We need a six-axis arc-welding robot for job shops that run their own welding cells and do their own repairs. It comes complete with wire feeder, spool and a through-arm torch. They weld steel frames on two tables at up to 350 A, 60% duty, in spatter, dust and 45 °C air, so IP54. Plan on 4,000 a year.

It must reach 1,440 mm to the wrist centre and carry 6 kg, with 10 N m allowed on forearm roll and wrist bend and 3 N m on the last twist. Speeds are 230°/s at the base and elbow, 200 at the shoulder, 430 at roll and bend, and 630 at the twist. The base turns at least 300° in all. Repeatability is ±0.1 mm. The last 300 mm before the wrist has to get between clamps, so no wider than 240 mm. With its welding equipment it may weigh 160 kg at most, because these shops move it with a small crane. Our controller feeds 200 V motors and allows 1.5 kW on average. The pedestals have four M16 anchors on a 260 mm square. The tool flange is fixed by the torches: 62 mm pilot, eight M4 on 56 mm, 50 mm bore. Wire comes on 270 mm spools, 100 to 103 wide, bore 50.5 to 53, up to 20 kg full.

Cables wear out on these machines. A fitter must be able to change them on site without taking drives out, and an overrun at full speed mustn't write off a casting. We machine, cut gears, fold and weld sheet, paint and assemble in-house. Around us are foundries for iron and light metals, forges, moulders for plastic and rubber, extruders, spring and board makers, and the usual drive and bearing suppliers.

# The design

**1. What the arm has to hold**

The worst static case is the arm stretched out level. With estimated link masses, the shoulder holds:

| Item | Mass | Lever | Moment |
|---|---|---|---|
| Lower arm | 17 kg | 0.30 m | 50 N m |
| Elbow | 19 kg | 0.72 m | 134 N m |
| Feeder | 3.8 kg | 0.60 m | 22 N m |
| Forearm | 8 kg | 1.13 m | 89 N m |
| Wrist | 4 kg | 1.30 m | 51 N m |
| Payload | 6 kg | 1.46 m | 86 N m |

That makes about 430 N m. The elbow holds about 140 N m. At the flange I take the payload at 3 g, 180 N.

**2. Link lengths**

The shoulder axis stands 155 mm ahead of the base axis and 450 mm up. The lower arm is 614 mm. The forearm is 640 mm long and set 200 mm above the elbow. Reach is 155 + 614 + √(640² + 200²) = 1,440 mm.

The 200 mm step puts the forearm's roll axis above the elbow drive. The torch cable can then run straight through from behind.

**3. One-sided arm, no balancing spring**

A forked lower arm would be stiffer, but it would trap the shoulder drive. I hang a single bowed beam on the right and put the motors on the left, so a motor comes off without touching the arm. Its brake goes with it, though, and up to 430 N m at the shoulder or 140 N m at the elbow would then drop the arm. So the joint first goes to a stop that its weight leans on. For the shoulder, the lower arm lies level to the rear. For the elbow, the lower arm stands upright and the forearm hangs down, where its 200 mm step keeps the weight ahead of the elbow. A short release of the brake sets the joint on its pad before the motor's screws are loosened. The pads sit at 123 and 106 mm radius and bear at most 430 / 0.123 = 3.5 kN and 140 / 0.106 = 1.3 kN, of the 34 and 17 kN that they take in an overrun. If the motor can't drive the joint there, the shop's crane holds the arm in a sling while the brake is released, and sets it on the same stop.

A 1.5 kW motor gives 4.8 N m × 121 × 0.83 = 480 N m at the shoulder, above the 430 N m needed. A balancing spring would relieve the motor but add a wear part. The margin is thin, and acceleration relies on the 1,400 N m peak.

Eight M10 screws on a 116 mm circle carry that peak by friction: 8 × 39 kN × 0.058 m × 0.15 = 2,700 N m.

| Axis | Drive | Rated | Static need |
|---|---|---|---|
| Base | 1.5 kW, cycloidal 121 | 480 N m | none when level |
| Shoulder | 1.5 kW, cycloidal 121 | 480 N m | 430 N m |
| Elbow | 750 W, cycloidal 126 | 240 N m | 140 N m |
| Roll | 400 W, spur pair, strain wave 50 | 35 N m | 12 N m |
| Bend | 100 W, belt, strain wave 80 | 18 N m | 12 N m |
| Twist | 100 W, belt, spur pair, hypoid, 45 in all | 10 N m | 3 N m |

**4. Cables past the turning base**

A hollow base reducer would let the cables through the middle, but it would push the motor off the axis and need another gear stage. I keep the motor on the axis. Harness, gas hose and welding cable go round the reducer as one 28 mm sleeved loop. It rolls in a ring-shaped room about 58 mm wide, which sets the diameter of the base drum.

The welding cable is 70 mm² in seven strands. Its effective current is 350 × √0.6 = 271 A, or 3.9 A/mm².

**5. A free bore for the torch cable**

The feeder sits behind the elbow, on the roll axis. From its gland the torch cable runs 700 mm to the torch, through a 50 mm bore in elbow and forearm and then between the forearm's two beams. A hexagon in the wrist holds the cable's stem still and the torch turns round it, so only roll twists the cable, by ±150°.

The wrist motors' leads stay out of that bore. They cross the roll joint as a coil of 3.5 turns round the forearm's neck, under a split cover.

The roll reducer's crossed-roller bearing sees 180 N × 0.62 m + 235 N × 0.29 m + 118 N × 0.47 m = 235 N m at 3 g. I order it for 290 N m.

**6. Wrist motors close to the wrist**

With both motors at the elbow, long nested tubes would have to run round the bore. I lay the two motors crosswise in the forearm, one above the bore and one below. Together they weigh 1.2 kg at 0.41 m and add only 5 N m at the elbow.

One belt runs in each side beam. The left one drives the bend reducer. The right one enters along the bend axis and drives the twist through spur gears and a hypoid pair. Over both belt covers the forearm is 217 mm wide.

**7. Play at the tool**

The roll spur pair has 0.12 mm of tooth play at 38.5 mm radius. That is 3.1 mrad, and 0.06 mrad after the 50:1 reducer. The hypoid pair comes last in its train, so its play reaches the tool in full. Shims under pinion and ring gear set its mesh at assembly.

From base to roll, a pilot centres each link. The dowel only clocks it, in a slot, so the two fits can't fight.

**8. Overruns**

At full reach the arm has about 58 kg m² about the base. At 4.0 rad/s that is ½ × 58 × 4.0² = 460 J. A 20 mm pin of tempered 42CrMo4 bends by an estimated 14 mm to absorb it, at about 34 kN. Shoulder and elbow stops squeeze urethane pads squarely against cast blocks. Pin and pads are then replaced. The castings are meant to stay, but their lugs and blocks have yet to be worked out for these forces. Roll, bend and twist have no hard stops, only the controller's limits. The bend needs a stop with a renewable pad between forearm and wrist; its size has to be worked out, and it may cost some travel.

**9. Spool**

The spool stands on a steel post on the turret, under a clear cover. A spring and two friction washers inside the hub give an estimated 1.2 N m of drag. The spool has its own hand nut, so changing it leaves the drag as set.

**10. Making**

- **Base:** grey iron, sand cast on cores. It doesn't move, so its weight costs no torque.
- **Turret:** A356, sand cast, because its rooms and overhangs need several cores.
- **Lower arm, elbow, forearm, wrist:** A356 in gravity dies with sand cores. At 4,000 a year the dies pay. They ask for 1.5° of draft on most walls and 2 mm of stock on machined faces.
- **Belt covers, neck covers, harness clamps:** die-cast A380. The clamp halves alone come to 40,000 a year.
- **Spur gears:** 42CrMo4 that comes tempered, hobbed last, so no quench moves the teeth.
- **Flanges, shafts, caps:** turned from steel or 6061-T6.
- **Lids, brackets, spool post:** laser-cut S235, folded where needed.
- **Cable liner, glide ring, feeder insulator:** acetal tube and sheet. The torch insulator is phenolic laminate.
- **Bought:** motors with brakes and absolute encoders, reducers, hypoid set, bearings, belts, seals, feeder, torch, spool hub and sockets.

**11. Assembly and service**

1. Fit the base reducer, glide ring, saddle and stop pin. Lower the turret, then add motor plate and motor.
2. Fit the shoulder drive and the lower arm.
3. Build the elbow with both its drives on the bench and screw it to the arm.
4. Screw on the forearm with a long driver from between its beams, and plug the holes.
5. Slide the finished wrist between the beams. Enter its two input units from outside.
6. Add torch, feeder and spool.
7. Draw the harness in from the connector box with its plugs on. Tie it through the service opening and close the split clamps round it.
8. Fit the torch cable. Coil the wrist leads and close the neck covers. Fit wrist motors and belts, set the encoder zeros and close the remaining covers.

The arm harness is meant to be renewed by step 7 with every drive in place. The torch cable is released at gland and torch. The wrist leads are unplugged under the belt covers, where a free window of 48 × 42 mm faces each motor's tail from the opposite side. The windows' outer faces are 155 mm apart and a motor reaches 106 mm to its sockets, so these lie 155 − 106 = 49 mm in. A trial must still show that new leads can be drawn past the upper motor and tied with both motors in place.

**12. Check against the brief**

| Target | Verdict |
|---|---|
| Reach 1,440 mm | met |
| 6 kg; 10, 10 and 3 N m | met on static torque at elbow, roll, bend and twist: 140, 12, 12 and 3 of 240, 35, 18 and 10 N m. Not shown at the shoulder: 430 of 480 N m rests on estimated masses without cables, and motor ratings usually end at 40 °C. Links must be weighed and the 45 °C rating obtained; if it falls short, a larger motor or a spring is needed. Castings under acceleration to be tested |
| Axis speeds | to be tested; the roll and bend motors must reach 5,900 and 5,700 rpm in bursts |
| Base turn 300° | met, 340° |
| Repeatability ±0.1 mm | to be tested |
| Width 240 mm | met, 217 mm |
| Mass 160 kg | not shown: 141 kg estimated with a nearly empty spool, but about 159 kg with a full one, so lift it without. The first robot must be weighed, and the iron base lightened if it is over |
| 200 V | met, all six motors are 200 V types |
| 1.5 kW average | to be tested |
| IP54, spatter | to be tested; the packing round the wires in the small grommets and the liner isn't in the model yet, and the torch cable's sleeve must be chosen to stand spatter |
| 350 A at 60%, 45 °C | to be tested; I estimate up to 80 °C in the cable sleeve, so its hose and cables must be ordered for that heat in motion |
| Pedestal, flange, spool | met: 260 mm square; 62 and 56 mm; 50 mm hub, threaded for widths of 100 to 103 mm. The post's strength under a moving 20 kg spool has to be worked out. Missed at the flange's 50 mm bore: the cable's holder narrows it to a 30 mm hexagon, so a torch needs a stem to suit. The holder must become an insert that comes out and leaves 50 mm clear; its fixing has to be worked out |
| Cable change with drives in place | met for the torch cable, which is released at both ends; to be tried for the arm harness, whose angled plugs must pass 32 mm holes, and for the wrist leads, whose plugs are within reach |
| Overrun spares the castings | to be worked out and tested at base, shoulder and elbow; missed at the bend, where only the controller's limit keeps the torch off the forearm |

Weak spots still open:

- The cable loops at base, elbow and roll bend tighter than is usual for such cables toward the ends of travel, so they are wear parts. Their life has to be tested; if it is short, they need wider loops or more flexible cables.
- The spur gears run as hobbed, at up to 14 m/s, and will be heard. The buyer has yet to say how loud they may be; ground teeth would be quieter.

Lower arm, forearm and wrist castings may keep small shrinkage voids. A crack from one could drop the arm, so the stressed sections must be X-rayed, on the first castings and then by sample, and the feeding changed until they are sound.

Release waits for the tests, weighings, ratings and calculations above and for these three, which are still open; the model below lacks the first two:

- bend stop
- clear flange bore
- proof of sound castings

design.py (build123d, millimetres) builds the pieces and their assembly, and ends with product, the parts list, where each made piece names the folder of its shop programs. Its other words: bodies: what moves as one, the first standing still; joins: how the copies of a body hold; joints: a tree, each at 0 in the pose drawn; holds_by: the pair that keeps a setting, or hand, or load; couples: gears, screws, belts and cables; cables: drawn only; order: each copy with the way it comes from, and how far; show: about six seconds of the product at work; stands: false if it is held, hung or bolted down; mounted: what a wall, door or bench holds; yearly: how many are made in a year; spec: the ratings, loads, sizes and flows of such a product; drives: what moves each axis; tools: tool points with their payload; unit: two parts of one bought reducer or screw; harnesses: wires and cables with their ends, holds and runs, cut to length. Part 1 of 5:

FILE: design.py
"""Six-axis arc-welding robot of 1,440 mm reach, with hollow wrist, spool, wire feeder and torch.

Each link is drawn upright about its own axis: X forward, Y to the robot's left, Z up.
"""

import math
from bisect import bisect
from collections import namedtuple
from functools import cache
from itertools import accumulate

from build123d import *


# ---------------------------------------------------------------- axes
SHOULDER_X, SHOULDER_Z = 155, 450
ARM_LENGTH = 614
ELBOW_RISE = 200
FOREARM_LENGTH = 640
FLANGE_X = 100
ARM_LEAN, ELBOW_DIP, WRIST_DIP = 58, 8, 45
J1_RANGE, J2_RANGE, J3_RANGE = (-170, 170), (-90, 155), (-150, 85)  # the controller's limits

# ---------------------------------------------------------------- shop sizes
DRAFT = 1.5
STOCK = 2  # on machined faces of castings
LEAD_IN = 0.5
EDGE_BREAK = 0.3  # on cut edges that a hand meets; those of the castings are drawn sharp
DOWEL_FLOAT = 1  # each way along a dowel's slot
PLAY = 0.04  # comes off every pilot
GRIP = 0.01  # N7 seats for the outer rings of the small bearings
WARM_GRIP = 0.04  # P7 seat for the 6809, which aluminium then grips up to 75 C
PITCH = {3: 0.5, 4: 0.7, 5: 0.8, 6: 1, 8: 1.25, 10: 1.5, 12: 1.75, 32: 1.5}
CLEAR = {3: 3.4, 4: 4.5, 5: 5.5, 6: 6.6, 8: 9, 10: 11, 12: 13.5}
CAP_HEAD = {3: 5.5, 4: 7, 5: 8.5, 6: 10, 8: 13, 10: 16, 12: 18}  # ISO 4762
BUTTON_HEAD = {3: 5.7, 4: 7.6, 5: 9.5, 6: 10.5, 8: 14}  # ISO 7380
HEX_KEY = {3: 2.5, 4: 3, 5: 4, 6: 5, 8: 6, 10: 8, 12: 10}
LID_T, PLATE_T, PANEL_T = 2, 3, 4
SPONGE_T, SPONGE_GAP = 3, 2  # the gaskets of lids that are screwed at their ends only, free and squeezed
FACE_CORD, FACE_GROOVE = 2.5, (3.4, 1.9)  # face O-rings, and their grooves' width and depth
SEAL_WASHER_T, WASHER_T, TOOTHED_T = 1, 1.6, 0.7  # DIN 7603, ISO 7089 and DIN 6797
HARD_WASHER = {8: (16, 1.6), 10: (20, 2)}  # captive, ISO 10673, 300 HV: outside, thickness

# ---------------------------------------------------------------- bought drives
Motor = namedtuple("Motor", "square length flange spigot spigot_h circle screw shaft shaft_len key")
MAIN_MOTOR = Motor(110, 176, 12, 95, 5, 130, 8, 19, 45, 6)
ELBOW_MOTOR = Motor(80, 131, 9, 70, 3, 90, 6, 19, 40, 6)
ROLL_MOTOR = Motor(60, 126, 7, 50, 3, 70, 5, 14, 30, 5)
WRIST_MOTOR = Motor(40, 100, 6, 30, 2.5, 45, 3, 8, 25, 0)
MOTOR_BRAKE, MOTOR_CAP = 0.56, 0.8  # where brake and encoder begin, as shares of the length
KEY_LENGTH, KEY_START = {6: 25, 5: 16}, 11
Cycloid = namedtuple("Cycloid", "length carrier case case_from case_to flange flange_from seat circle screw out_circle out_screw dowel face_ring ratio")
MAIN_REDUCER = Cycloid(69.5, 140, 160, 10, 62, 183, 24, 44, 171, 6, 116, 10, 8, 90, 121)
ELBOW_REDUCER = Cycloid(62, 94, 113, 9, 56, 133, 21, 38, 123, 5, 72, 8, 6, 52, 126)
CASE_SCREWS, OUT_SCREWS = 16, 8
INPUT_D, INPUT_SEAL = 30, (30, 45, 7)
INPUT_TEETH, SPUR_PLANE = 18, (5, 17)  # the first stage lies so far behind the output face
SMALL_BEARING, PULLEY_BEARING = (8, 10.6, 16, 5), (8, 12.5, 22, 7)  # 688 and 608: bore, split, outside, width
PINION_BEARING, TRUNNION_BEARING = (10, 15.1, 26, 8), (45, 49.2, 58, 7)  # 7000 A and 6809
SMALL_SEAT, PULLEY_SEAT = ((outside - GRIP, width) for *_, outside, width in (SMALL_BEARING, PULLEY_BEARING))
TRUNNION_BEARING_SEAT = (TRUNNION_BEARING[2] - WARM_GRIP, TRUNNION_BEARING[3])
FLANGE_BEARING = (70, 77, 86, 8)  # crossed roller

# ---------------------------------------------------------------- hard stops, for an overrun at full speed, reach and payload
# J1, 460 J: the turret's lug bends a tough pin by about 14, at 34 kN. J2, 250 J, and J3, 70 J: the arm's lug
# squeezes a hard urethane pad against a cast block, at up to 34 and 17 kN. Pin and pads are renewed after such a crash.
OVERTRAVEL = 2  # degrees past the controller's limits
J1_STOP_R, J1_LUG = 189, (28, 22, 15)
PIN_D, PIN_ROOT_Z, PIN_SUNK, PIN_FREE, PIN_WELL, PIN_SLEEVE = 20, 98, 40, 40, (26, 46), (32, 14)
Stop = namedtuple("Stop", "lug half inner outer pad block high screw")  # the lug's angle and half width, radii, and the lengths of pad and block
J2_STOP, J3_STOP = Stop(33, 19, 109, 137, 30, 28, 19, 6), Stop(-25, 12, 94, 118, 20, 20, 13, 5)

# ---------------------------------------------------------------- harness clamps
WRAP_D = 19.5  # the grey harness and the welding cable, as clamped
SLEEVE_D, SLEEVE_SQUEEZE = 26, 0.5  # the grommet's neck in the clamp
SHELL_WALL, SHELL_H, SHELL_SLIT, SHELL_R, SHELL_EAR = 3.5, 13, 1, 25, 28
SHELL_LUG, SHELL_SCREW = 7.5, (20.5, 8)  # the cross screws' lugs, and their distance from the cable and height

# ---------------------------------------------------------------- base
FOOT, FOOT_H, ANCHOR_SQUARE, ANCHOR_D = 300, 20, 260, 18
BASE_R, BASE_H, BASE_WALL, BASE_FLOOR, DRUM_DRAFT = 168, 139, 7, 12, 1
SEAL_R, SEAL_Z, V_RING, LAND_W = 164, 142, (6.5, 8), 20  # V-ring V-325L: its seat, the land that its lip runs on, its height and fitted width
SERVICE_Y, SERVICE_Z, SERVICE_SIZE = -172, 68, (148, 94)
WELD_SOCKET, WELD_WALL, WELD_THREAD = (-205, 42), 13, (24, 28)  # X, Z in the connector box's left wall; diameter and length
PEDESTAL_R, PEDESTAL_Z = 98, 112
BOX_X, BOX_HALF, BOX_H = -282, 112, 122
HATCH_X, HATCH_W, HATCH_L = -242, 52, 160
PANEL_Z, PANEL_W, PANEL_H = 61, 212, 108
BOARD_W, BOARD_L, BOARD_T, STANDOFF = 44, 120, 1.6, (5.4, 10)
CELLS = [(-9.5, -18), (9.5, -18)]
LOOP_D = 28  # the J1 loop: all cables in one sleeve, so that none can cross another
SADDLE_R, LOOP_FIXED, LOOP_MOVING = 127, 260, 308  # its saddles' radius and angles
SADDLE_PAD, SADDLE_SCREWS, GLIDE_R = (38, 12, 5), [(-9, 0), (9, 0)], (104.5, 149.5)
RAIL_W, RELIEF, DRAIN_D = 40, 2, 8
J1_ZERO_ANGLE = 200
PIPE_D, PIPE_R, PIPE_Z, PIPE_ANGLE = 10, (96, 170), 86, 302  # the J1 grease pipe
SOCKET_U = (-66, -14, 38)  # across the connector plate
FEEDER_SOCKET, GAS_UNION, EARTH_STUD = (75, 22), (75, -6), (75, -29)

# ---------------------------------------------------------------- turret
SKIRT_R, SKIRT_Z, SKIRT_TOP = 205, 140, 157
DECK_R, DECK_Z, DECK_UNDER = 178, 176, 162
CARRIER_Z = PEDESTAL_Z + MAIN_REDUCER.seat
PLATE_Z, J1_MOTOR_Z, PLATE_D, PLATE_PILOT = 178, 204, 148, 84
PLINTH_X, PLINTH_HALF, PLINTH_Z = 138, 120, 245
WINDOW_W, WINDOW_H, WINDOW_Z = 54, 32, 208
BARREL_R, TURRET_WALL = 105, 12
SHOULDER_Y, TOWER_Y, RIB_Y, J2_MOTOR_Y = -91, -68, -51, -41
TOWER = [(88, 180, 14), (116, 215, -14), (SHOULDER_X, SHOULDER_Z, BARREL_R), (-112, 250, 14), (-112, 180, 14)]
GUSSET_EDGE, GUSSET_ANGLE = (13, 445), 29  # Y and Z of a point on its sloping edge
BRACE_X, BRACE_Z, BRACE_BACK, BRACE_WALL, BRACE_HOLE = 68, 367, 20, 10, (-18, 305)  # the box behind the gusset; its core hole as Y, Z
LEDGE_X, LEDGE_Y, LEDGE_T, PLINTH_BOSS = 148, 66, 13, (-100, 212)
EYE_R, EYE_ANGLES = 164, (70, 180, 290)  # threads for three lifting eyes
DUCT_X, DUCT_Y, DUCT_Z = (-120, 30), (-262, -80), (181, 254)
DUCT_LID, DUCT_LID_SIZE = (-45, -154, 262), (140, 82)
OUTLET = (-70, -224)
WELD_OUTLET = (-30, 218)  # X, Z in the duct's outer wall
BRANCH_HOLE = (-84, 218)  # X, Z
ZERO_KEY, J2_ZERO, J3_ZERO = 6, (102, -25), (82, 168)  # a key drops into both notches of a joint at its zero; radius and angle

# ---------------------------------------------------------------- lower arm: rows of Z, X from and to, Y from and to, fullness, parting
ARM_ROWS = [
    (10, -88, 80, -144, -110, 4, -128), (60, -90, 66, -156, -112, 4, -128), (110, -95, 48, -171, -115, 4, -128),
    (170, -102, 30, -181, -119, 4, -138), (260, -110, 15, -186, -124, 4, -150), (380, -106, 14, -187, -126, 4, -150),
    (470, -95, 28, -177, -118, 4, -136), (530, -87, 48, -163, -104, 4, -118), (590, -80, 72, -144, -98, 4, -118),
    (640, -70, 70, -131, -98, 4, -118), (675, -44, 44, -124, -100, 4, -118),
]
ARM_WALL, ARM_ROOM = 8, (82, 535)
ARM_CORE_HOLES, ARM_CORE_R = [(-40, 205), (-48, 320), (-40, 435)], 16  # X, Z
HUB_Y, HEAD_Y, HEAD_R = (-151, -93), (-127, -50), 86
J2_OUT_Y = SHOULDER_Y - MAIN_REDUCER.seat
HUB_SEAT_Y, HEAD_SEAT_Y = -152, -102
TUNNEL_X, TUNNEL_FROM, TUNNEL_TO, TUNNEL_BORE = -36, (-217, 335), (-203, 490), 44  # ends as Y, Z

# ---------------------------------------------------------------- elbow
ELBOW_HALF, ELBOW_R, J3_EAR = 48, 88, 18
J3_OUT_Y = -ELBOW_HALF - ELBOW_REDUCER.seat
ROLL_R, ROLL_REAR, ROLL_FRONT = 78, 110, 208
ELBOW_WEB = [(0, 0, ELBOW_R), (173, 108, 34), (193, 170, 10), (127, 170, 10), (92, 112, -20)]
CABLE_BOX, CABLE_BOX_Y = [(143, 157, 32), (173, 157, 32), (173, 217, 32), (143, 217, 32)], -208
SPOUT, SPOUT_ANGLE, SPOUT_LENGTH = (108, -182, 122), 42, 34  # mouth, and its slope up from X
CORE_HOLE = (120, 58)  # X, Z
FEEDER_PAD = (-24, 6, 93)
ROLL_SEAT, ROLL_OUT = 196, 216
ROLL_CASE, ROLL_FLANGE, ROLL_CIRCLE, ROLL_HUB, ROLL_OUT_CIRCLE, ROLL_BORE = 120, 139, 130, 104, 94, 55
ROLL_OUT_ANGLES = [middle + step for middle in (90, 270) for step in range(-60, 61, 24)]  # two fans of six screws, clear of the wrist leads
ROLL_BEARING, ROLL_BEARING_X, J4_ZERO_R = (90, 116), (ROLL_SEAT - 9, ROLL_SEAT + 4), 61  # crossed roller: bore and outside
ROLL_TEETH, ROLL_GEAR_X, ROLL_GEAR_W, ROLL_GEAR_CIRCLE, ROLL_RATIO = (47, 77), 136, 10, 62, 50
ROLL_MOTOR_ANGLE = 62  # below the horizontal
ROLL_SEAL, ROLL_MOTOR_RING = (ROLL_MOTOR.shaft, 24, 4), (ROLL_MOTOR.spigot, 1.5)  # they shut the gear room at the motor
# The spur gears are hobbed last, on their finished bores, from 42CrMo4 that comes tempered to 30 HRC, so no quench moves their teeth.
# At the motors' peak torque the flanks bear 500 MPa (J4) and 360 MPa (J6), of the 700 that they endure. They aren't nitrided
MODULE, BACKLASH = 1, 0.06
CABLE_BORE, TUBE_D, TUBE_COLLAR, TUBE_SEAL = 50, 54, (60, 3), (54, 65, 7)
LEAD_HOLE = (-128, 200)  # Y, Z in the cable box's rear wall
WRIST_LEAD_HOLE, BOX_TOP = (158, -104), 245  # X, Y in the cable box's top

# ---------------------------------------------------------------- forearm
ROOT_X, ROOT_R, ROOT_SEAT = 212, 66, 226
NECK_R, NECK_BORE, THROAT_D, COLLAR_X, COLLAR_T = 40, 66, 72, 338, 9
ACCESS_D = 9  # holes through crotch and collar, for the J4 screws and their driver
SHROUD_R, SHROUD_FLANGE, SHROUD_CIRCLE, SHROUD_EARS = 71, 4, 149, [(322, -76), (322, 76)]  # the neck's cover
SHROUD_DRAFT = 0.6
COIL_R, COIL_X, COIL_TURNS, COIL_INLET_Z = 53, (240, 300), 3.5, 66  # the wrist leads' coil round the neck
BEAM_R = 54
BEAM = [(382, -48, 32), (440, -40, 40), (592, -356, -300), (FOREARM_LENGTH, 0, BEAM_R + 2), (592, 356, -300), (440, 40, 40), (382, 48, 32)]
FORK_Y, FLOOR_Y, RIM_Y, CROTCH_X = (-80, 59), (-88, 67), (-99, 78), 468
RIM_W, COVER_H, COVER_WALL, GASKET_T, GASKET_GAP = 8, 19, 2.5, 1, 0.85
COVER_SCREWS = [(x, side * z) for x, z in ((359, 44), (478, 65), (584, 47)) for side in (1, -1)]
BELT_LENGTH, BELT_PITCH, BELT_W, PULLEY_TEETH = 537, 3, 9, 24  # S3M
PULLEY_D, PULLEY_LIFT = 22.2, 4
WRIST_MOTOR_Z = 48
BELT_SPAN = (BELT_LENGTH - BELT_PITCH * PULLEY_TEETH) / 2
WRIST_MOTOR_X = FOREARM_LENGTH - math.sqrt(BELT_SPAN**2 - WRIST_MOTOR_Z**2)
SLIDE_SCREWS = [(-32, 0), (32, -7), (32, 13)]
CAP_PILOT, CAP_D, CAP_CIRCLE = 71, 88, 80
TRUNNION_PILOT, TRUNNION_D, TRUNNION_CIRCLE = 46, 72, 60  # the trunnion lines itself up in its bearing before it is screwed tight
SLIDE_FIT = 0.02  # of journals that float along their bearing
KEEPER_CIRCLE, KEEPER = 29, (3.2, 9, 0.8)  # DIN 9021 washers over the input bearings' outer rings
LINER_X = (ROLL_OUT + TUBE_COLLAR[1], CROTCH_X - 3)

# ---------------------------------------------------------------- wrist and torch
CHEEK = [(0, 0, 53), (71, -37, 16), (71, 37, 16)]
CHEEK_Y, CHANNEL_HALF, GEAR_COVER_T = (-70, 57), 26, 8.5
BEARING_LUGS, BEARING_LUG_R = (75, 175, 275), 26.5  # they shut the 6809's outer ring in against the gear cover's lip
NOSE_R, NOSE_X = 54, (44, 88)
BEND_D, BEND_Y, BEND_CIRCLE, BEND_HUB_CIRCLE, BEND_BORE, BEND_RATIO = 90, 38, 82, 62, 54, 80
WRIST_TEETH, PINION_AT, GEAR_Y = (40, 60), (48, -14), -58
HYPOID_TEETH, HYPOID_LEAD, HYPOID_BASE_R, HYPOID_R = 30, 3.82, 18.1, (33, 40)  # the ring's teeth are involute spirals; the pinion has one left-hand thread
PINION_D, PINION_HEAD = (7.2, 12.5), (-28.5, -17.7)  # root and tip; from and to
TOOTH_CREST, RING_PHASE = 0.95, 5.1  # the flanks are drawn with more play than the lapped set has
PINION_SHIM, RING_SHIM = 0.1, 0.2  # picked at assembly, to set the hypoid's bearing pattern and backlash
CLAMP_D, CLAMP_CIRCLE = 42, 34
GEAR_COVER_SCREWS = [(-40, 22), (-40, -22), (16, 45), (16, -45), (76, 42), (76, -42)]
GEAR_COVER_DOWELS, J5_ZERO = [(-46, 0), (80, 8)], (-39, -11)
BEARING_X, RING_TEETH_X, RING_ROOM_X, RING_SEAL_X, RING_CIRCLE, SLEEVE_SEAT = 77, (52, 54.6), 51, 62, 57, 5.5
RETAINER_CIRCLE, RETAINER_T, FLANGE_SEAL = 97, 8, (75, 87, 6)
CLAMP_GAP = 0.1  # retainer and ring gear stand off their seats, so that they clamp the flange bearing's rings
TOOL_PILOT, TOOL_CIRCLE = 62, 56
SHAFT_D, SHAFT_FLAT, PINION_FLAT, D_PLAY = 8, 3.2, 4.2, 0.07
GEAR_SPAN, GEAR_WASHER = (4.5, 11.5), (5.3, 15, 1.2)  # the spur teeth, from the gear room's floor; DIN 9021
ADAPTER_D, ADAPTER_T, MOUNT_CIRCLE = 88, 12, 76
SWIVEL_D, SWIVEL_X, SWIVEL_HEX, SWIVEL_PLAY, SWIVEL_TERMINAL = 36, (88, 130), 30, 0.4, 122  # the stem of the torch's rotary joint
TORCH_CABLE_D = 20  # as clamped
TORCH_BODY, NECK_D, NECK_STRAIGHT, NECK_BEND, NECK_ANGLE, NOZZLE_LENGTH, STICK_OUT = (168, 225), 16, 70, 80, 45, 70, 15

# ---------------------------------------------------------------- spool and feeder
SPOOL_X, SPOOL_Z, SPOOL_D, SPOOL_W, SPOOL_BORE, WIRE_D = -170, 352, 270, 100, 52, 134
POST_Y, POST_T, POST_TOP, POST_FOOT_Z, POST_FOOT_X, POST_W = 120, 8, 540, 180, (-118, -38), 60
POST_FOOT_Y, POST_TIP_Y, POST_WING = 74, 226, 44
CONDUIT_X, CONDUIT_Y = SPOOL_X - 95, 177  # over the tangent of a half-used spool
WIRE_WINDOW, WIRE_WINDOW_ANGLE = (66, 62), 41  # in the cover, rearward of upright
POST_SCREWS = [(-102, 90), (-58, 90)]
POST_CLIP = (-88, 228)  # X, Z
GUARD_D, GUARD_H, GUARD_T = 304, 108, 1.5
SPINDLE_D, SPINDLE_CIRCLE, SPINDLE_SHOULDER, SPINDLE_LENGTH, SPINDLE_NOSE = 42, 26, 64, 82, (16, 13)  # the nose, and across its flats
HUB_D, HUB_FLANGE, HUB_WEB, HUB_THREAD, DRIVE_PIN = 50, 5, 5, (48, 98, 115), (44.5, 9)  # for spools to ISO 544: bore 50.5 to 53, drive hole 10 to 11, 100 to 103 wide
DRAG_WASHER, SPRING_WASHER = (16.5, 38, 2), (8.4, 24, 2)
Spring = namedtuple("Spring", "wire outer coils free fitted")
DRAG_SPRING = Spring(2.5, 23, 3.5, 30, 21)  # 119 N on two friction faces brakes the spool with 1.2 N m
FEEDER_X, FEEDER_Y, FEEDER_Z = (-140, -20), (-42, 31), (150, 258)
BRACKET_Y, BRACKET_T, BUSH_D, BUSH_T = FEEDER_Y[1] + PLATE_T, 6, 8, 2
FEEDER_SCREWS = [(x, z) for z in (165, 215) for x in (-125, -40)]
BRACKET_SCREWS = [(x, y) for x in (-14, 1) for y in (-26, 8)]
STAY_Z, STAY_W, STAY_SCREWS, STAY_ARM, STAY_LEAN = 165, 18, (-13, -32), 52, 25  # the welding cable's stay on the feeder's front leans it clear of the folded arm
LEAD_GROMMET, TOWER_GROMMET, BOX_GROMMET = (20, 13), (32, 13), (32, 19)  # hole and bore


# ================================================================ places and shapes that many pieces use
FWD, AFT, LEFT, RIGHT, UP, DOWN = (1, 0, 0), (-1, 0, 0), (0, 1, 0), (0, -1, 0), (0, 0, 1), (0, 0, -1)
ON_PLANE = (Align.CENTER, Align.CENTER, Align.MIN)


def at(x, y, z, way=UP, across=None):
    """A place whose z points along way."""
    return Plane((x, y, z), x_dir=across or ((0, way[0], 0) if way[0] else FWD), z_dir=way).location


def ring(centre, circle, count, start=None):
    """Places on a bolt circle; unless start is given, they straddle the x axis."""
    start = 180 / count if start is None else start
    return [centre * Rot(0, 0, start + 360 * k / count) * Pos(circle / 2, 0) for k in range(count)]


def spread(centre, points):
    return [centre * Pos(*point) for point in points]


def lifted(places, height):
    return [place * Pos(0, 0, height) for place in places]


def clock(radius, angle, x=0, z=0):
    """X and Z of a point so many degrees forward of upright."""
    return x + radius * math.sin(math.radians(angle)), z + radius * math.cos(math.radians(angle))


def oblong(u0, u1, v0, v1, r):
    """The corner circles of a rounded rectangle."""
    return [(u0 + r, v0 + r, r), (u1 - r, v0 + r, r), (u1 - r, v1 - r, r), (u0 + r, v1 - r, r)]


def centred(length, width, r):
    return oblong(-length / 2, length / 2, -width / 2, width / 2, r)


def spoke(angle, circles, side=1, x=0, z=0):
    """Circles (out, aside, r) along a spoke so many degrees forward of upright, as (X, Z, r)."""
    return [(*clock(side * aside, angle + 90, *clock(out, angle, x, z)), r) for out, aside, r in circles][::-side]


def contour(circles, inset=0, axis="Z", height=0):
    """Arcs and tangents, anticlockwise round circles (u, v, r); a negative r bends the outline inward."""
    point = {"X": lambda u, v: (height, u, v), "Y": lambda u, v: (u, height, v), "Z": lambda u, v: (u, v, height)}[axis]

    def on(circle, angle):
        u, v, r = circle
        return point(u + (r - inset) * math.cos(angle), v + (r - inset) * math.sin(angle))

    if len(circles) == 1:
        u, v, r = circles[0]
        return Wire.make_circle(r - inset, Plane(point(u, v), z_dir={"X": FWD, "Y": LEFT, "Z": UP}[axis]))
    pairs = list(zip(circles, circles[1:] + circles[:1]))
    normals = [math.atan2(b[1] - a[1], b[0] - a[0]) - math.acos((a[2] - b[2]) / math.dist(a[:2], b[:2])) for a, b in pairs]
    edges = []
    for k, (a, b) in enumerate(pairs):
        start, end = normals[k - 1], normals[k]
        turn = (end - start) % math.tau - math.tau * (a[2] < 0)
        edges += [Edge.make_three_point_arc(on(a, start), on(a, start + turn / 2), on(a, end)), Edge.make_line(on(a, end), on(b, end))]
    return Wire(edges)


def slab(circles, axis, low, high, widest=None, rounds=(0, 0), inset=0, draft=DRAFT):
    """A contour drawn from low to high along the axis, with draft from where it is widest, and its two rims rounded."""
    widest = low if widest is None else widest
    levels = [low, widest, high] if low < widest < high else [low, high]
    slope = math.tan(math.radians(draft))
    solid = Solid.make_loft([contour(circles, inset + slope * abs(h - widest), axis, h) for h in levels], ruled=True)
    for end, radius in zip((0, -1), rounds):
        if radius:
            solid = solid.fillet(radius, solid.faces().sort_by(getattr(Axis, axis))[end].edges())
    return solid


def turned(profile, place=Location()):
    """A profile of (r, z) or (r, z, corner radius), revolved about z."""
    with BuildPart() as blank:
        with BuildSketch(Plane.XZ) as half:
            Polygon(*[corner[:2] for corner in profile], align=None)
            for r, z, radius in (corner for corner in profile if len(corner) == 3):
                fillet(half.vertices().sort_by_distance((r, z, 0))[0], radius)
        revolve(axis=Axis.Z)
    return place * blank.part.solid()


def stepped(outside, inside=(), edge=LEAD_IN):
    """The profile of a lathe piece from its steps (diameter, from, to), with every outer corner chamfered."""
    ends = [(0, outside[-1][2]), (0, outside[0][1])]
    corners = [(d / 2, z) for d, *span in outside for z in span] + ([(d / 2, z) for d, *span in inside for z in span][::-1] or ends)
    profile = []
    for before, here, after in zip(corners[-1:] + corners, corners, corners[1:] + corners[:1]):
        a, b = Vector(before) - Vector(here), Vector(after) - Vector(here)
        size = min(edge, a.length / 2.5, b.length / 2.5)
        if size and here[0] and a.cross(b).Z < 0:
            profile += [tuple(Vector(here) + leg.normalized() * size)[:2] for leg in (a, b)]
        else:
            profile.append(here)
    return profile


def rod(place, d, low, high):
    return place * Solid.make_cylinder(d / 2, high - low, Plane.XY.offset(low))


def blended(first, second, radius):
    """Two bodies joined, with a fillet along their seam."""
    joined = first.fuse(second)
    return joined.fillet(radius, new_edges(first, second, combined=joined))


def section(x, y0, y1, z0, z1, n, mid, slope):
    """A full, rounded outline across X; both halves lean in from mid by the draft."""
    y, half, edges = (y0 + y1) / 2, (y1 - y0) / 2, []
    for high in (z1 - mid, z0 - mid):
        lean = min(slope * abs(high), 0.6 * half)
        turns = [k * math.pi / 400 for k in range(401)]
        rise = [abs(math.sin(t)) ** (2 / n) if 0 < k < 400 else 0 for k, t in enumerate(turns)]
        fine = [Vector(x, y + (half - lean * r) * math.copysign(abs(math.cos(t)) ** (2 / n), math.cos(t)), mid + high * r) for t, r in zip(turns, rise)]
        run = [0, *accumulate((b - a).length for a, b in zip(fine, fine[1:]))]
        spots = [(bisect(run, s := run[-1] * k / 12) - 1, s) for k in range(1, 12)]
        points = [fine[0], *(fine[i] + (fine[i + 1] - fine[i]) * ((s - run[i]) / (run[i + 1] - run[i])) for i, s in spots), fine[-1]]
        ways = [Vector(0, -lean, way * high).normalized() * (run[-1] / 12) for way in (1, -1)]
        edges.append(Edge.make_spline(points, ways, parameters=list(range(13)), scale=False))
    return Wire(edges)


def even(rows, count=24):
    """Rows at even steps, on curves that pass through the given ones and never overshoot them."""
    steps = [math.hypot(b[0] - a[0], max(abs(v - u) for u, v in zip(a[1:5], b[1:5]))) for a, b in zip(rows, rows[1:])]
    rates = [[(v - u) / h for u, v in zip(a, b)] for a, b, h in zip(rows, rows[1:], steps)]
    slopes = [rates[0], *([2 * p * q / (p + q) if p * q > 0 else 0 for p, q in zip(a, b)] for a, b in zip(rates, rates[1:])), rates[-1]]
    out = []
    for i in range(count):
        s, k = i * sum(steps) / (count - 1), 0
        while k < len(steps) - 1 and s > steps[k]:
            s, k = s - steps[k], k + 1
        t, h = s / steps[k], steps[k]
        weights = (1 + 2 * t) * (1 - t) ** 2, t * t * (3 - 2 * t), t * (1 - t) ** 2 * h, t * t * (t - 1) * h
        out.append([sum(w * v for w, v in zip(weights, values)) for values in zip(rows[k], rows[k + 1], slopes[k], slopes[k + 1])])
    return out


def sculpted(rows, plane, wall=0, count=24):
    """A smooth solid along the plane's x through rows; with wall, the room inside it."""
    rows = [(x, y0 + wall, y1 - wall, z0 + wall, z1 - wall, n, mid) for x, y0, y1, z0, z1, n, mid in rows]
    return Solid.make_loft([plane * section(*row, math.tan(math.radians(2 * DRAFT))) for row in even(rows, count)])


def gear_outline(teeth):
    """Involute teeth of 20 degrees, the first of them on x."""
    pitch = MODULE * teeth / 2
    base, root, tip = pitch * math.cos(math.radians(20)), pitch - 1.25 * MODULE, pitch + MODULE

    def involute(r):
        pressure = math.acos(min(base / r, 1))
        return math.tan(pressure) - pressure

    def flank(k, side, r):
        angle = math.tau * k / teeth + side * ((math.pi * MODULE / 2 - BACKLASH) / (2 * pitch) + involute(pitch) - involute(r))
        return r * math.cos(angle), r * math.sin(angle)

    edges = []
    for k in range(teeth):
        edges += [Edge.make_three_point_arc(*(flank(k, side, r) for r in (root, pitch, tip))) for side in (-1, 1)]
        edges += [Edge.make_line(flank(k, -1, tip), flank(k, 1, tip)), Edge.make_line(flank(k, 1, root), flank(k + 1, -1, root))]
    return Face(Wire(edges))


# Machined features. Each place lies on the finished face, with z pointing out of the metal.
Cut = namedtuple("Cut", "kind name places size depth raw", defaults=(0, 0))


def facing(name, places, size, hole=0, height=STOCK + 2):
    """A flat: a diameter or (length, width), round a hole that needs no cut."""
    return Cut("face", name, places, size, height, hole)


def land(name, place, inner, height):
    """A flat ring outward from that radius."""
    return Cut("land", name, [place], 2 * (inner + LAND_W), height, 2 * inner)


def recess(name, places, d, depth, cored=0):
    return Cut("recess", name, places, d, depth, cored)


def seat(name, places, d, depth, cored=0):
    """A finish-bored seat with a lead-in."""
    return Cut("seat", name, places, d, depth, cored)


def face_groove(name, places, bore):
    """For an O-ring of that bore."""
    return Cut("groove", name, places, bore + 2 * FACE_GROOVE[0], FACE_GROOVE[1], bore)


def drilled(name, places, d, depth):
    return Cut("drill", name, places, d, depth)


def reamed(name, places, d, depth):
    return Cut("ream", name, places, d, depth)


def dowel_slot(name, face, circle, angle, d, depth):
    """As wide as the dowel, and longer along the radius: the pilot alone centres the joint, and the dowel only clocks it."""
    return Cut("slot", name, ring(face, circle, 1, angle), d, depth, DOWEL_FLOAT)


def tapped(name, places, m, depth, core_depth=0):
    return Cut("tap", name, places, m, depth, core_depth or depth + 2 * PITCH[m])


def notch(name, face, radius, angle):
    """A key's slot in the rim of a face that looks along Y, so many degrees forward of upright."""
    x, z = clock(1, angle)
    return Cut("notch", name, [at(*(face.position + Vector(x, 0, z) * radius), tuple(Plane(face).z_dir), (x, 0, z))], ZERO_KEY, 8, 14)


def cutters(cut):
    """What a machined feature takes away."""
    if cut.kind == "notch":
        return [place * slab([(0, 0, cut.size / 2), (cut.raw, 0, cut.size / 2)], "Z", -cut.depth, 0, draft=0) for place in cut.places]
    if cut.kind == "slot":
        outline = Face(contour([(-cut.raw, 0, cut.size / 2), (cut.raw, 0, cut.size / 2)]))
        return [place * Solid.extrude(outline, (0, 0, -cut.depth)) for place in cut.places]
    if cut.kind in ("collar", "land"):
        return [turned([(cut.raw / 2, 0), (cut.size / 2, 0), (cut.size / 2, cut.depth), (cut.raw / 2, cut.depth)], place) for place in cut.places]
    if cut.kind == "pocket":
        length, width = cut.size
        return [place * slab(oblong(-length / 2, length / 2, -width / 2, width / 2, 6), "Z", 0, cut.depth, draft=0) for place in cut.places]
    if cut.kind in ("face", "back face"):
        if isinstance(cut.size, tuple):
            length, width = cut.size
            return [place * Solid.make_box(length, width, cut.depth, Plane((-length / 2, -width / 2, 0))) for place in cut.places]
        return [rod(place, cut.size, 0, cut.depth) for place in cut.places]
    r, floor = cut.size / 2, -cut.depth
    if cut.kind == "groove":
        return [turned([(cut.raw / 2, floor), (r, floor), (r, 0), (cut.raw / 2, 0)], place) for place in cut.places]
    wall = [(r, floor), (r, -LEAD_IN), (r + LEAD_IN, 0)] if cut.kind == "seat" else [(r, floor), (r, 0)]
    if cut.kind in ("tap", "ream"):
        core, end = (r - PITCH[cut.size] / 2, -cut.raw) if cut.kind == "tap" else (r - 0.1, floor - 1)
        wall = [(core, end), (core, floor), *wall]
    point = wall[0][0] * math.tan(math.radians(20)) * (cut.kind in ("drill", "tap", "ream"))
    tool = turned([(0, wall[0][1] - point), *wall, (0, 0)])
    return [place * tool for place in cut.places]


def machine(cuts):
    """Cuts the features out of the piece that is being built, one after another."""
    for cut in cuts:
        add(cutters(cut), mode=Mode.SUBTRACT)


def case_cuts(r, face, cored):
    """Seat, grease room and tapped circle for a cycloidal reducer's case."""
    return [
        seat("reducer seat", [face], r.case, r.case_to - r.seat + 1, cored),
        recess("grease room", [face], r.carrier + 8, r.length - r.seat + 3, cored),
        tapped("reducer screws", ring(face, r.circle, CASE_SCREWS), r.screw, 2.5 * r.screw + 2),
    ]


def carrier_cuts(r, face, wall, pilot, cored):
    """Pilot, screw holes and dowel slot for a cycloidal reducer's carrier, which bears on face."""
    return [
        seat("carrier pilot", lifted([face], pilot), r.carrier, pilot, cored),
        drilled("carrier screws", ring(face, r.out_circle, OUT_SCREWS), CLEAR[r.out_screw], wall + STOCK + 1),
        dowel_slot("carrier dowel's slot", face, r.out_circle, 0, r.dowel, 9),
    ]


def motor_cuts(m, face, wall):
    """Spigot seat, seal seat and tapped holes for a main motor."""
    return [
        seat("motor spigot", [face], m.spigot, m.spigot_h + 1),
        seat("lip seal", lifted([face], -m.spigot_h - 1), INPUT_SEAL[1], INPUT_SEAL[2]),
        recess("input gear passage", lifted([face], -m.spigot_h - 1 - INPUT_SEAL[2]), INPUT_D + 6, wall - m.spigot_h - INPUT_SEAL[2] + STOCK),
        tapped("motor screws", ring(face, m.circle, 4), m.screw, m.screw + 7),
    ]


def stop_lug(s, z, low, high, parting):
    """The arm's lug, square to the pads that it meets."""
    return slab(spoke(s.lug, oblong(s.inner - 20, s.outer, -s.half, s.half, 3), z=z), "Y", low, high, parting, (2, 2), (parting - high) * math.tan(math.radians(DRAFT)))


def stop_block(s, face, angle, side):
    """The cast block behind the pad that the lug meets at that angle."""
    x, y, z = face.position
    return slab(spoke(angle, oblong(s.inner, s.outer, s.half + s.pad, s.half + s.pad + s.block, 3), side, x, z), "Y", y - s.high, y + 2, rounds=(2, 0), draft=0)


def stop_pads(s, face, ends):
    """Where the pads' screws enter the face; x points at the block."""
    x, y, z = face.position
    screws = [spoke(angle, [((s.inner + s.outer) / 2, s.half + s.pad - s.screw - 2, 0)], side, x, z)[0] for angle, side in ends]
    return [at(u, y, v, RIGHT) * Rot(0, 0, 90 - 90 * side - angle) for (u, v, _), (angle, side) in zip(screws, ends)]


SHELL_FOOT = [(SHELL_EAR, 0, 6), (0, 0, SHELL_R), (-SHELL_EAR, 0, 6), (0, 0, SHELL_R)]


def clamp_screws(*mouths):
    return tapped("harness clamp screws", [place for mouth in mouths for place in ring(mouth, 2 * SHELL_EAR, 2, 0)], 4, 10)


# ================================================================ base
J1_SEAT = at(0, 0, PEDESTAL_Z)
PANEL = at(BOX_X, 0, PANEL_Z, AFT)
PANEL_SCREWS = [(u, v) for u in (-99, 16, 99) for v in (-48, 48)]
HATCH = at(HATCH_X, 0, BOX_H)
HATCH_SCREWS = [(u, v) for u in (-18, 18) for v in (-HATCH_L / 2 - 10, HATCH_L / 2 + 10)]
PANEL_HOLE, HATCH_HOLE = oblong(-91, 91, -40, 40, 8), oblong(-HATCH_W / 2, HATCH_W / 2, -HATCH_L / 2, HATCH_L / 2, 6)
BOARD_SCREWS = [(u, v) for u in (4 - BOARD_W / 2, BOARD_W / 2 - 4) for v in (4 - BOARD_L / 2, BOARD_L / 2 - 4)]
ANCHORS = ring(at(0, 0, FOOT_H), ANCHOR_SQUARE * math.sqrt(2), 4)
BIG_CLIP, SMALL_CLIP, THIN_CLIP = (20, 19, 5), (13, 15, 5), (9, 15, 5)  # bore, screw's distance from it, screw
FIXED_SADDLE = ring(at(0, 0, BASE_FLOOR + SADDLE_PAD[2]), 2 * SADDLE_R, 1, LOOP_FIXED)[0]
J1_STOP = at(-J1_STOP_R, 0, PIN_ROOT_Z)
SERVICE = at(0, SERVICE_Y, SERVICE_Z, RIGHT)  # a hand reaches both saddles from here, and the loop's bend never passes it
SERVICE_RIM, SERVICE_HOLE = centred(*SERVICE_SIZE, 7), centred(SERVICE_SIZE[0] - 28, SERVICE_SIZE[1] - 28, 14)
SERVICE_SCREWS = [(u * (SERVICE_SIZE[0] / 2 - 7), v * (SERVICE_SIZE[1] / 2 - 7)) for u in (-1, 0, 1) for v in (-1, 1)]
WELD_INLET = at(WELD_SOCKET[0], BOX_HALF + 2, WELD_SOCKET[1], LEFT)
BASE_EARTHS = [at(HATCH_X + 6, y, 17) for y in (-58, -22)]
GREASE_FLOOR = PEDESTAL_Z - 32
PIPE_ROOT, PIPE_END = (Rot(0, 0, PIPE_ANGLE) * at(r, 0, PIPE_Z, FWD) for r in PIPE_R)
RAILS = [at(0, side * ANCHOR_SQUARE / 2, 0, DOWN) for side in (1, -1)]
DRAINS = [at(x, y, RELIEF, DOWN) for x in (-120, 120) for y in (-40, 40)]


def saddle_pad(stock=0):
    length, width, height = SADDLE_PAD
    return slab(centred(length, width, 4), "Z", -height - 1, stock, stock, draft=-10)


@cache
def base_skin():
    """Drum, foot and connector box, with the ring-shaped cable room open at the top."""
    lean = BASE_H * math.tan(math.radians(DRUM_DRAFT))
    rim = BASE_R - lean
    cup = MAIN_REDUCER.case / 2 - STOCK
    with BuildPart() as skin:
        add(slab([(0, 0, BASE_R)], "Z", RELIEF, BASE_H, draft=DRUM_DRAFT))
        add(slab(oblong(BOX_X - STOCK - 3, -60, -BOX_HALF, BOX_HALF, 10), "Z", RELIEF, BOX_H - 2, rounds=(0, 4)))
        add(slab(oblong(-FOOT / 2, FOOT / 2, -FOOT / 2, FOOT / 2, 20), "Z", RELIEF, FOOT_H + STOCK, rounds=(0, 3)))
        add([rail * slab(oblong(-FOOT / 2, FOOT / 2, -RAIL_W / 2, RAIL_W / 2, 19), "Z", -RELIEF, STOCK, inset=1, draft=5) for rail in RAILS])
        add(slab(oblong(HATCH_X - 35, HATCH_X + 35, -101, 101, 10), "Z", BOX_H - 4, BOX_H + STOCK))  # hatch rim
        add(slab(oblong(-SERVICE_SIZE[0] / 2 - 5, SERVICE_SIZE[0] / 2 + 5, SERVICE_Y - STOCK - 3, -120, 6), "Z", RELIEF, SERVICE_Z + SERVICE_SIZE[1] / 2 + 3, rounds=(0, 2)))
        add(slab(oblong(WELD_SOCKET[0] - 23, WELD_SOCKET[0] + 23, BOX_HALF - 12, BOX_HALF + STOCK + 3.5, 4), "Z", RELIEF, WELD_SOCKET[1] + 21, rounds=(0, 2)))  # welding socket's pad
        add(J1_STOP * slab(centred(*PIN_WELL, 12), "Z", 0, BOX_H - PIN_ROOT_Z, rounds=(2, 0), draft=-3), mode=Mode.SUBTRACT)  # room for the stop pin to bend
        add(turned([(PEDESTAL_R, BASE_FLOOR, 6), (rim - BASE_WALL - lean, BASE_FLOOR, 6), (rim - BASE_WALL, BASE_H + 1), (0, BASE_H + 1), (0, GREASE_FLOOR), (cup - 1.5, GREASE_FLOOR, 3), (cup, PEDESTAL_Z + STOCK), (PEDESTAL_R - 3, PEDESTAL_Z + STOCK)]), mode=Mode.SUBTRACT)
        add(FIXED_SADDLE * saddle_pad())
    return skin.part


@cache
def base_rooms():
    """The connector box's room with its three openings, the hollow under the pedestal, and the service opening."""
    with BuildPart() as room:
        add(slab(oblong(BOX_X + 13, -110, 9 - BOX_HALF, BOX_HALF - 9, 12), "Z", 9, BOX_H - 11, rounds=(4, 4)))
        Cylinder(BASE_R - 1, 2 * BASE_H, mode=Mode.SUBTRACT)
        add(HATCH * slab(HATCH_HOLE, "Z", -20, 25))
        add(PANEL * slab(PANEL_HOLE, "Z", -22, 12, draft=0))
        add(slab(oblong(-88, 0, BASE_FLOOR + 5, 62, 12), "X", -180, -112, draft=0))  # way to the cable room
        for half, low in ((PIN_WELL[1] / 2 + 9, PIN_ROOT_Z - 8), (PIN_D / 2 + 12, PIN_ROOT_Z - PIN_SUNK - 9)):  # the stop pin's boss
            add(slab(oblong(-J1_STOP_R - 21, -130, -half, half, 20), "Z", low, BOX_H, rounds=(5, 0), draft=0), mode=Mode.SUBTRACT)
        add(rod(WELD_INLET, 42, -WELD_WALL, 0), mode=Mode.SUBTRACT)
        add([place * slab([(0, 0, 11)], "Z", -10, 0, draft=10) for place in BASE_EARTHS], mode=Mode.SUBTRACT)
    return room.part, slab([(0, 0, 85)], "Z", -30, GREASE_FLOOR - 10, RELIEF, rounds=(0, 8)), SERVICE * slab(SERVICE_HOLE, "Z", -40, 12, draft=0)


BASE_CUTS = [
    drilled("drain holes", DRAINS, DRAIN_D, BASE_FLOOR),
    tapped("earth screws", BASE_EARTHS, 5, 9),
    facing("mounting rails", RAILS, (FOOT + 4, RAIL_W + 10)),
    reamed("floor dowels", RAILS, 12, 6),
    facing("pedestal", [J1_SEAT], 2 * PEDESTAL_R + 6, 150),
    *case_cuts(MAIN_REDUCER, J1_SEAT, 150)[::2],
    drilled("anchor holes", [place * Pos(0, 0, -FOOT_H) * Rot(180, 0, 0) for place in ANCHORS], ANCHOR_D, FOOT_H + 2),
    facing("anchor spot faces", ANCHORS, 30),
    tapped("saddle screws", [at(p.position.X, p.position.Y, 0, DOWN) for p in spread(FIXED_SADDLE, SADDLE_SCREWS)], 4, FIXED_SADDLE.position.Z + 2),
    land("V-ring seat", at(0, 0, SEAL_Z - V_RING[1]), SEAL_R, V_RING[1]),
    reamed("J1 stop pin", [J1_STOP], PIN_D, PIN_SUNK),
    reamed("J1 zero pin", ring(at(0, 0, BOX_H - 2), 2 * J1_STOP_R, 1, J1_ZERO_ANGLE), ZERO_KEY, 5),
    facing("hatch", [HATCH * Rot(0, 0, 90)], (210, 74)),
    tapped("hatch screws", spread(HATCH, HATCH_SCREWS), 4, 7.5),
    facing("connector face", [PANEL], (2 * BOX_HALF + 4, BOX_H + 10), height=6),
    tapped("connector plate screws", spread(PANEL, PANEL_SCREWS), 5, 8.5),
    facing("service face", [SERVICE], (SERVICE_SIZE[0] + 14, 2 * SERVICE_Z), height=6),
    tapped("service cover screws", spread(SERVICE, SERVICE_SCREWS), 5, 9.5),
    facing("welding socket's pad", [WELD_INLET * Rot(0, 0, 90)], (2 * WELD_SOCKET[1], 50)),
    drilled("welding socket", [WELD_INLET], WELD_THREAD[0] + 0.5, WELD_WALL + 2),
    drilled("grease pipe's passage", [PIPE_END], PIPE_D + 0.5, 16),
    tapped("grease inlet", [PIPE_ROOT], 6, 9, 22),
]


def make_base():
    with BuildPart() as base:
        add(base_skin())
        add(base_rooms(), mode=Mode.SUBTRACT)
        machine(BASE_CUTS)
    return base.part


# ================================================================ turret
J1_OUT = at(0, 0, CARRIER_Z, DOWN)
J2_SEAT = at(SHOULDER_X, SHOULDER_Y, SHOULDER_Z, RIGHT)
J2_MOTOR = at(SHOULDER_X, J2_MOTOR_Y, SHOULDER_Z, LEFT)
J2_NIPPLE = ring(J2_MOTOR, 134, 1, -90)
J2_ENDS = [(J2_STOP.lug + limit + side * OVERTRAVEL, side) for limit, side in zip(J2_RANGE, (-1, 1))]  # the lug's angle, and the side that its pad lies on
J2_PADS = stop_pads(J2_STOP, J2_SEAT, J2_ENDS)
MOVING_SADDLE = ring(at(0, 0, DECK_UNDER - SADDLE_PAD[2], DOWN), 2 * SADDLE_R, 1, -LOOP_MOVING)[0]
TURRET_EARTHS = [at(x, -170, DUCT_Z[0] + 14) for x in (-6, -84)]
DUCT_MOUTH, WELD_MOUTH = at(*OUTLET, DUCT_LID[2]), at(WELD_OUTLET[0], DUCT_Y[0] - 5, WELD_OUTLET[1], RIGHT)
BARREL_BOSSES = [(8, -62), (-46, -58)]  # angle, Y
PLINTH_PLUG = at(PLINTH_X + 6, *PLINTH_BOSS, FWD)
BARREL_PLUGS = [at(SHOULDER_X, y + 9.5, SHOULDER_Z) * Rot(0, angle, 0) * Pos(0, 0, 115) for angle, y in BARREL_BOSSES]
SHIPPING_HOLES = [ring(at(0, 0, SKIRT_Z, DOWN), 382, 1, angle)[0] for angle in (145, 215, 270)]
DUCT_RIM, DUCT_HOLE = centred(DUCT_LID_SIZE[0] - 4, DUCT_LID_SIZE[1] - 2, 12), centred(DUCT_LID_SIZE[0] - 28, DUCT_LID_SIZE[1] - 20, 20)
DUCT_SCREWS = [(u * (DUCT_LID_SIZE[0] / 2 - 10), v * (DUCT_LID_SIZE[1] / 2 - 10)) for u in (-1, 1) for v in (-1, 1)]


def gusset_edge(back=0):
    return Plane((0, *GUSSET_EDGE), z_dir=(0, *clock(1, 90 - GUSSET_ANGLE))).offset(-back)


def brace(wall=0):
    """The closed box that plate, gusset and plinth make under the J2 motor; with wall, the room in it."""
    with BuildPart() as box:
        extrude(Face(contour(TOWER, TURRET_WALL if wall else 5, "Y", TOWER_Y - 2 * (not wall))), amount=170, dir=LEFT)
        add(slab(oblong(BRACE_X, 300, PLINTH_Z - TURRET_WALL - 2.5 * wall, BRACE_Z, BRACE_WALL + 4), "Y", -100, 150, inset=wall, draft=0), mode=Mode.INTERSECT)
        split(bisect_by=gusset_edge(BRACE_BACK + wall), keep=Keep.BOTTOM)
        if wall:
            add(rod(J2_MOTOR, 2 * BARREL_R - 14, -40, RIB_Y - J2_MOTOR_Y + 1), mode=Mode.SUBTRACT)
    return box.part

def turret_tower():
    """The shoulder's plate and barrel, and the gusset that wraps the motor's front."""
    edge = gusset_edge()
    with BuildPart() as tower:
        extrude(Face(contour(TOWER, 0.5, "Y", SHOULDER_Y + 1)), amount=280, dir=LEFT)
        fillet(tower.faces().sort_by(Axis.Y)[0].edges(), 3)
        split(bisect_by=edge, keep=Keep.BOTTOM)
        fillet(tower.faces().filter_by(edge).edges(), 5)
        add(slab([(82, 150, 20), *TOWER[1:3], (-106, 248, 20), (-106, 150, 20)], "Y", TOWER_Y, 200, rounds=(6, 0), inset=TURRET_WALL, draft=0), mode=Mode.SUBTRACT)
        add(slab([(-160, 120, 10), (76, 120, 10), (96, 300, -10), (140, 590, 10), (-160, 590, 10)], "Y", TOWER_Y + 5, 200, draft=0), mode=Mode.SUBTRACT)
        add(Solid.make_box(200, 100, 100, Plane((0, 112, PLINTH_Z - 104))), mode=Mode.SUBTRACT)
        add(brace())
        add(slab([(SHOULDER_X, SHOULDER_Z, BARREL_R - 8)], "Y", SHOULDER_Y - STOCK, RIB_Y, rounds=(0, 3)))
        add(slab([(SHOULDER_X, SHOULDER_Z, 79)], "Y", RIB_Y - 1, J2_MOTOR_Y + STOCK, draft=8))
        for angle, side in J2_ENDS:  # the stops' ears and blocks
            ear = oblong(60, J2_STOP.outer + 1, J2_STOP.half, J2_STOP.half + J2_STOP.pad + J2_STOP.block + 1, 4)
            add(slab(spoke(angle, ear, side, SHOULDER_X, SHOULDER_Z), "Y", SHOULDER_Y, TOWER_Y - 1, rounds=(0, 3), draft=0))
            add(stop_block(J2_STOP, J2_SEAT, angle, side))
        for angle, y in BARREL_BOSSES:  # for cable guides
            boss = [(*clock(radius, angle, SHOULDER_X, SHOULDER_Z), size) for radius, size in ((94, 13), (107, 8))]
            add(slab(boss, "Y", y, y + 19, rounds=(3, 3)))
    return tower.part


@cache
def turret_skin():
    motor_room = slab([(0, 0, PLATE_D / 2 + 4)], "Z", DECK_UNDER, 232, rounds=(0, 10))
    guard = [(94.5, DECK_UNDER, 3), (96, PEDESTAL_Z + 4, 1.5), (100, PEDESTAL_Z + 4, 1.5), (101.5, DECK_UNDER, LOOP_D / 2 + 3)]  # a hanging collar that keeps the cable loop off the reducer
    with BuildPart() as skin:
        add(turned([(0, 149), (80, 149, 2), (83, DECK_UNDER, 3), *guard, (155, DECK_UNDER, 6), (158, SKIRT_Z, 1.5), (SKIRT_R, SKIRT_Z, 6), (SKIRT_R - 0.5, SKIRT_TOP - 1, 7), (DECK_R + 2, SKIRT_TOP + 1, 5), (DECK_R - 1, DECK_Z, 8), (72, DECK_Z), (70, PLATE_Z + STOCK), (0, PLATE_Z + STOCK)], Rot(0, 0, 180)))
        plinth = [*oblong(84, PLINTH_X, -PLINTH_HALF - 3, PLINTH_HALF + 3, 14)[:3], (BRACE_X + 10, PLINTH_HALF - 11, 14), (BRACE_X + 10, TOWER_Y - 6, 14)]
        add(slab(plinth, "Z", DECK_UNDER + 1, PLINTH_Z, rounds=(0, 5)).cut(motor_room))
        for span in ((-PLINTH_HALF - 4, -LEDGE_Y), (LEDGE_Y, PLINTH_HALF + 4)):  # its ledges
            add(slab(oblong(104, LEDGE_X, *span, 10), "Z", PLINTH_Z + 2 - LEDGE_T, PLINTH_Z + 2, rounds=(5, 3)))
        add(PLINTH_PLUG * slab([(0, 0, 14)], "Z", -10, 0, rounds=(0, 3), draft=10))
        apron = turned([(0, DECK_UNDER + 2), (DECK_R - 1, DECK_UNDER + 2), (147, PLINTH_Z + 1, 10), (0, PLINTH_Z + 1)], Rot(0, 0, 180))
        add(apron & Solid.make_box(80, 224, 120, Plane((112, -112, 150))))
        add(turret_tower().cut(motor_room))
        add(slab([(96, 300, 13)], "Y", SHOULDER_Y - 11, SHOULDER_Y + 3, SHOULDER_Y + 3, rounds=(3, 0), draft=5))  # boss on the plate's outer side
        add(slab(oblong(*DUCT_X, *DUCT_Y, 20), "Z", *DUCT_Z, rounds=(8, 4)))  # cable duct
        add(slab([(-104, -97, 12), (-84, -130, 12), (-45, -152, 12), (14, -156, 12), (14, -97, 12)], "Z", DECK_UNDER + 1, DUCT_Z[0] + 10))
        add([mouth * slab(SHELL_FOOT, "Z", -11, STOCK, STOCK, inset=-1, draft=-3) for mouth in (DUCT_MOUTH, WELD_MOUTH)])
        x, y, z = DUCT_LID
        add(slab([(x + u, y + v, r) for u, v, r in DUCT_RIM], "Z", DUCT_Z[1] - 2, z + STOCK))
        add(slab(oblong(POST_FOOT_X[0], POST_FOOT_X[1], POST_FOOT_Y, POST_Y - 4, 8), "Z", DECK_Z - 1, POST_FOOT_Z + STOCK))  # spool post's pad
        add(Pos(J1_STOP_R, 0) * slab(centred(*J1_LUG[:2], 4), "Z", SKIRT_Z - J1_LUG[2], SKIRT_Z + 3, SKIRT_Z + 3, rounds=(2, 0)))  # J1 stop lug
        add(MOVING_SADDLE * saddle_pad(STOCK))
    return skin.part


@cache
def turret_rooms():
    """The duct's room, and the hollow that runs from the oval window up into the brace."""
    x, y, z = DUCT_LID
    with BuildPart() as duct:
        add(slab(oblong(DUCT_X[0] + 8, DUCT_X[1] - 8, DUCT_Y[0] + 8, SHOULDER_Y, 14), "Z", DUCT_Z[0] + 7, DUCT_Z[1] - 7, rounds=(4, 4)))
        add(slab([(x + u, y + v, r) for u, v, r in DUCT_HOLE], "Z", DUCT_Z[1] - 14, z + 10))
        add(slab([(-68, -109, 10), (-68, -122, 10), (-38, -145, 10), (6, -145, 10), (6, -115, 10)], "Z", DECK_UNDER - 8, DUCT_Z[0] + 14, draft=0))  # slot to the cable room
        add([place * slab([(0, 0, 11)], "Z", -9, 0, draft=10) for place in TURRET_EARTHS], mode=Mode.SUBTRACT)
    with BuildPart() as hollow:
        add(slab([(92, -52, 14), (112, -52, 14), (118, 0, 22), (112, 96, 14), (92, 96, 14)], "Z", DECK_Z + 5, PLINTH_Z - TURRET_WALL, rounds=(0, 5)))
        add(slab(oblong(104, 126, -110, -30, 10), "Z", DECK_Z + 5, PLINTH_Z - TURRET_WALL - 2, rounds=(0, 5)))
        add(slab(oblong(60, 100, -24, 24, 6), "Z", DECK_Z + 5, 226, rounds=(0, 5)))
        add(brace(BRACE_WALL) - Solid.make_box(200, 100, 60, Plane((0, 60, PLINTH_Z - 55))))
        with BuildSketch(Plane.YZ.offset(120)):
            with Locations((0, WINDOW_Z)):
                RectangleRounded(WINDOW_W, WINDOW_H, 14)
        extrude(amount=200)
        add(rod(at(BRACE_X, *BRACE_HOLE, FWD), 36, -22, BRACE_WALL + 2))
    return duct.part, hollow.part, rod(Location(), PLATE_PILOT - 2 * STOCK, 140, 190), rod(J2_SEAT, MAIN_REDUCER.carrier + 4, -26.5, 10)


TURRET_CUTS = [
    facing("hub", lifted([J1_OUT], 5), 166, 76),
    *carrier_cuts(MAIN_REDUCER, J1_OUT, PLATE_Z - CARRIER_Z, 5, 78),
    seat("motor plate pilot", [J1_OUT], PLATE_PILOT, PLATE_Z - CARRIER_Z + 3, 78),
    Cut("back face", "motor plate seat", [at(0, 0, PLATE_Z)], 144, STOCK + 1, PLATE_PILOT),
    land("V-ring land", at(0, 0, SEAL_Z, DOWN), SEAL_R + V_RING[0] + 2.5 - LAND_W, STOCK + 1),
    facing("saddle pad", [MOVING_SADDLE], 44),
    tapped("saddle screws", spread(MOVING_SADDLE, SADDLE_SCREWS), 4, 10),
    reamed("J1 zero pin", ring(at(0, 0, SKIRT_Z, DOWN), 2 * J1_STOP_R, 1, -J1_ZERO_ANGLE), ZERO_KEY, 20),
    drilled("shipping bracket holes", SHIPPING_HOLES, CLEAR[6], 18),
    facing("shoulder", [J2_SEAT], 2 * BARREL_R, 140),
    *case_cuts(MAIN_REDUCER, J2_SEAT, 0),
    tapped("J2 stop pads", J2_PADS, J2_STOP.screw, 13),
    notch("J2 zero notch", J2_SEAT, *J2_ZERO),
    facing("welding cable's outlet", [WELD_MOUTH], (76, 58)),
    facing("J2 motor face", [J2_MOTOR], 160),
    *motor_cuts(MAIN_MOTOR, J2_MOTOR, 22),
    tapped("grease inlet", J2_NIPPLE, 6, 9, 25),
    recess("motor leads", [at(BRANCH_HOLE[0], TOWER_Y + 1, BRANCH_HOLE[1], LEFT)], TOWER_GROMMET[0], 28),
    facing("duct rim", [at(*DUCT_LID)], (DUCT_LID_SIZE[0] + 4, DUCT_LID_SIZE[1] + 2)),
    facing("harness outlet", [DUCT_MOUTH], (76, 58)),
    recess("cable outlets", [DUCT_MOUTH, WELD_MOUTH], TUNNEL_BORE, 17),
    clamp_screws(DUCT_MOUTH, WELD_MOUTH),
    facing("spool post pad", [at(sum(POST_FOOT_X) / 2, 98, POST_FOOT_Z)], (86, 52)),
    tapped("spool post screws", spread(at(0, 0, POST_FOOT_Z), POST_SCREWS), 10, 21),
    facing("gate", [at(2.5 - SKIRT_R, 0, SKIRT_Z + 8, AFT)], (70, 20), height=5),
]
TURRET_HOLES = [
    tapped("lifting eyes", [ring(at(0, 0, DECK_Z), 2 * EYE_R, 1, angle)[0] for angle in EYE_ANGLES], 10, 22),
    tapped("earth screws", TURRET_EARTHS, 5, 9),
    tapped("duct lid screws", spread(at(*DUCT_LID), DUCT_SCREWS), 5, 10),
    tapped("plugged holes", [PLINTH_PLUG, *BARREL_PLUGS], 6, 10),
]


def make_turret():
    with BuildPart() as turret:
        add(turret_skin())
        add(turret_rooms(), mode=Mode.SUBTRACT)
        machine(TURRET_CUTS + TURRET_HOLES)
    return turret.part


# ================================================================ lower arm
ALONG_ARM = Plane((0, 0, 0), x_dir=UP, z_dir=LEFT)
J2_OUT, J3_OUT = at(0, J2_OUT_Y, 0, LEFT), at(0, J3_OUT_Y, ARM_LENGTH, LEFT)
HUB_SEAT, HEAD_SEAT = at(0, HUB_SEAT_Y, 0, RIGHT), at(0, HEAD_SEAT_Y, ARM_LENGTH, RIGHT)
GATE_PAD, UPPER_PAD = at(TUNNEL_X, -250, 358, RIGHT), at(TUNNEL_X, -241, 467, RIGHT)  # for the welding cable's clips
ARM_EARTHS = [at(TUNNEL_X, -248, 388, RIGHT), at(TUNNEL_X, -244, 437, RIGHT)]
TUNNEL_PADS = [GATE_PAD, UPPER_PAD, *ARM_EARTHS]
GREASE_OUTLETS = lifted([HUB_SEAT, HEAD_SEAT], STOCK)
TUNNEL_LENGTH = math.dist(TUNNEL_FROM, TUNNEL_TO)
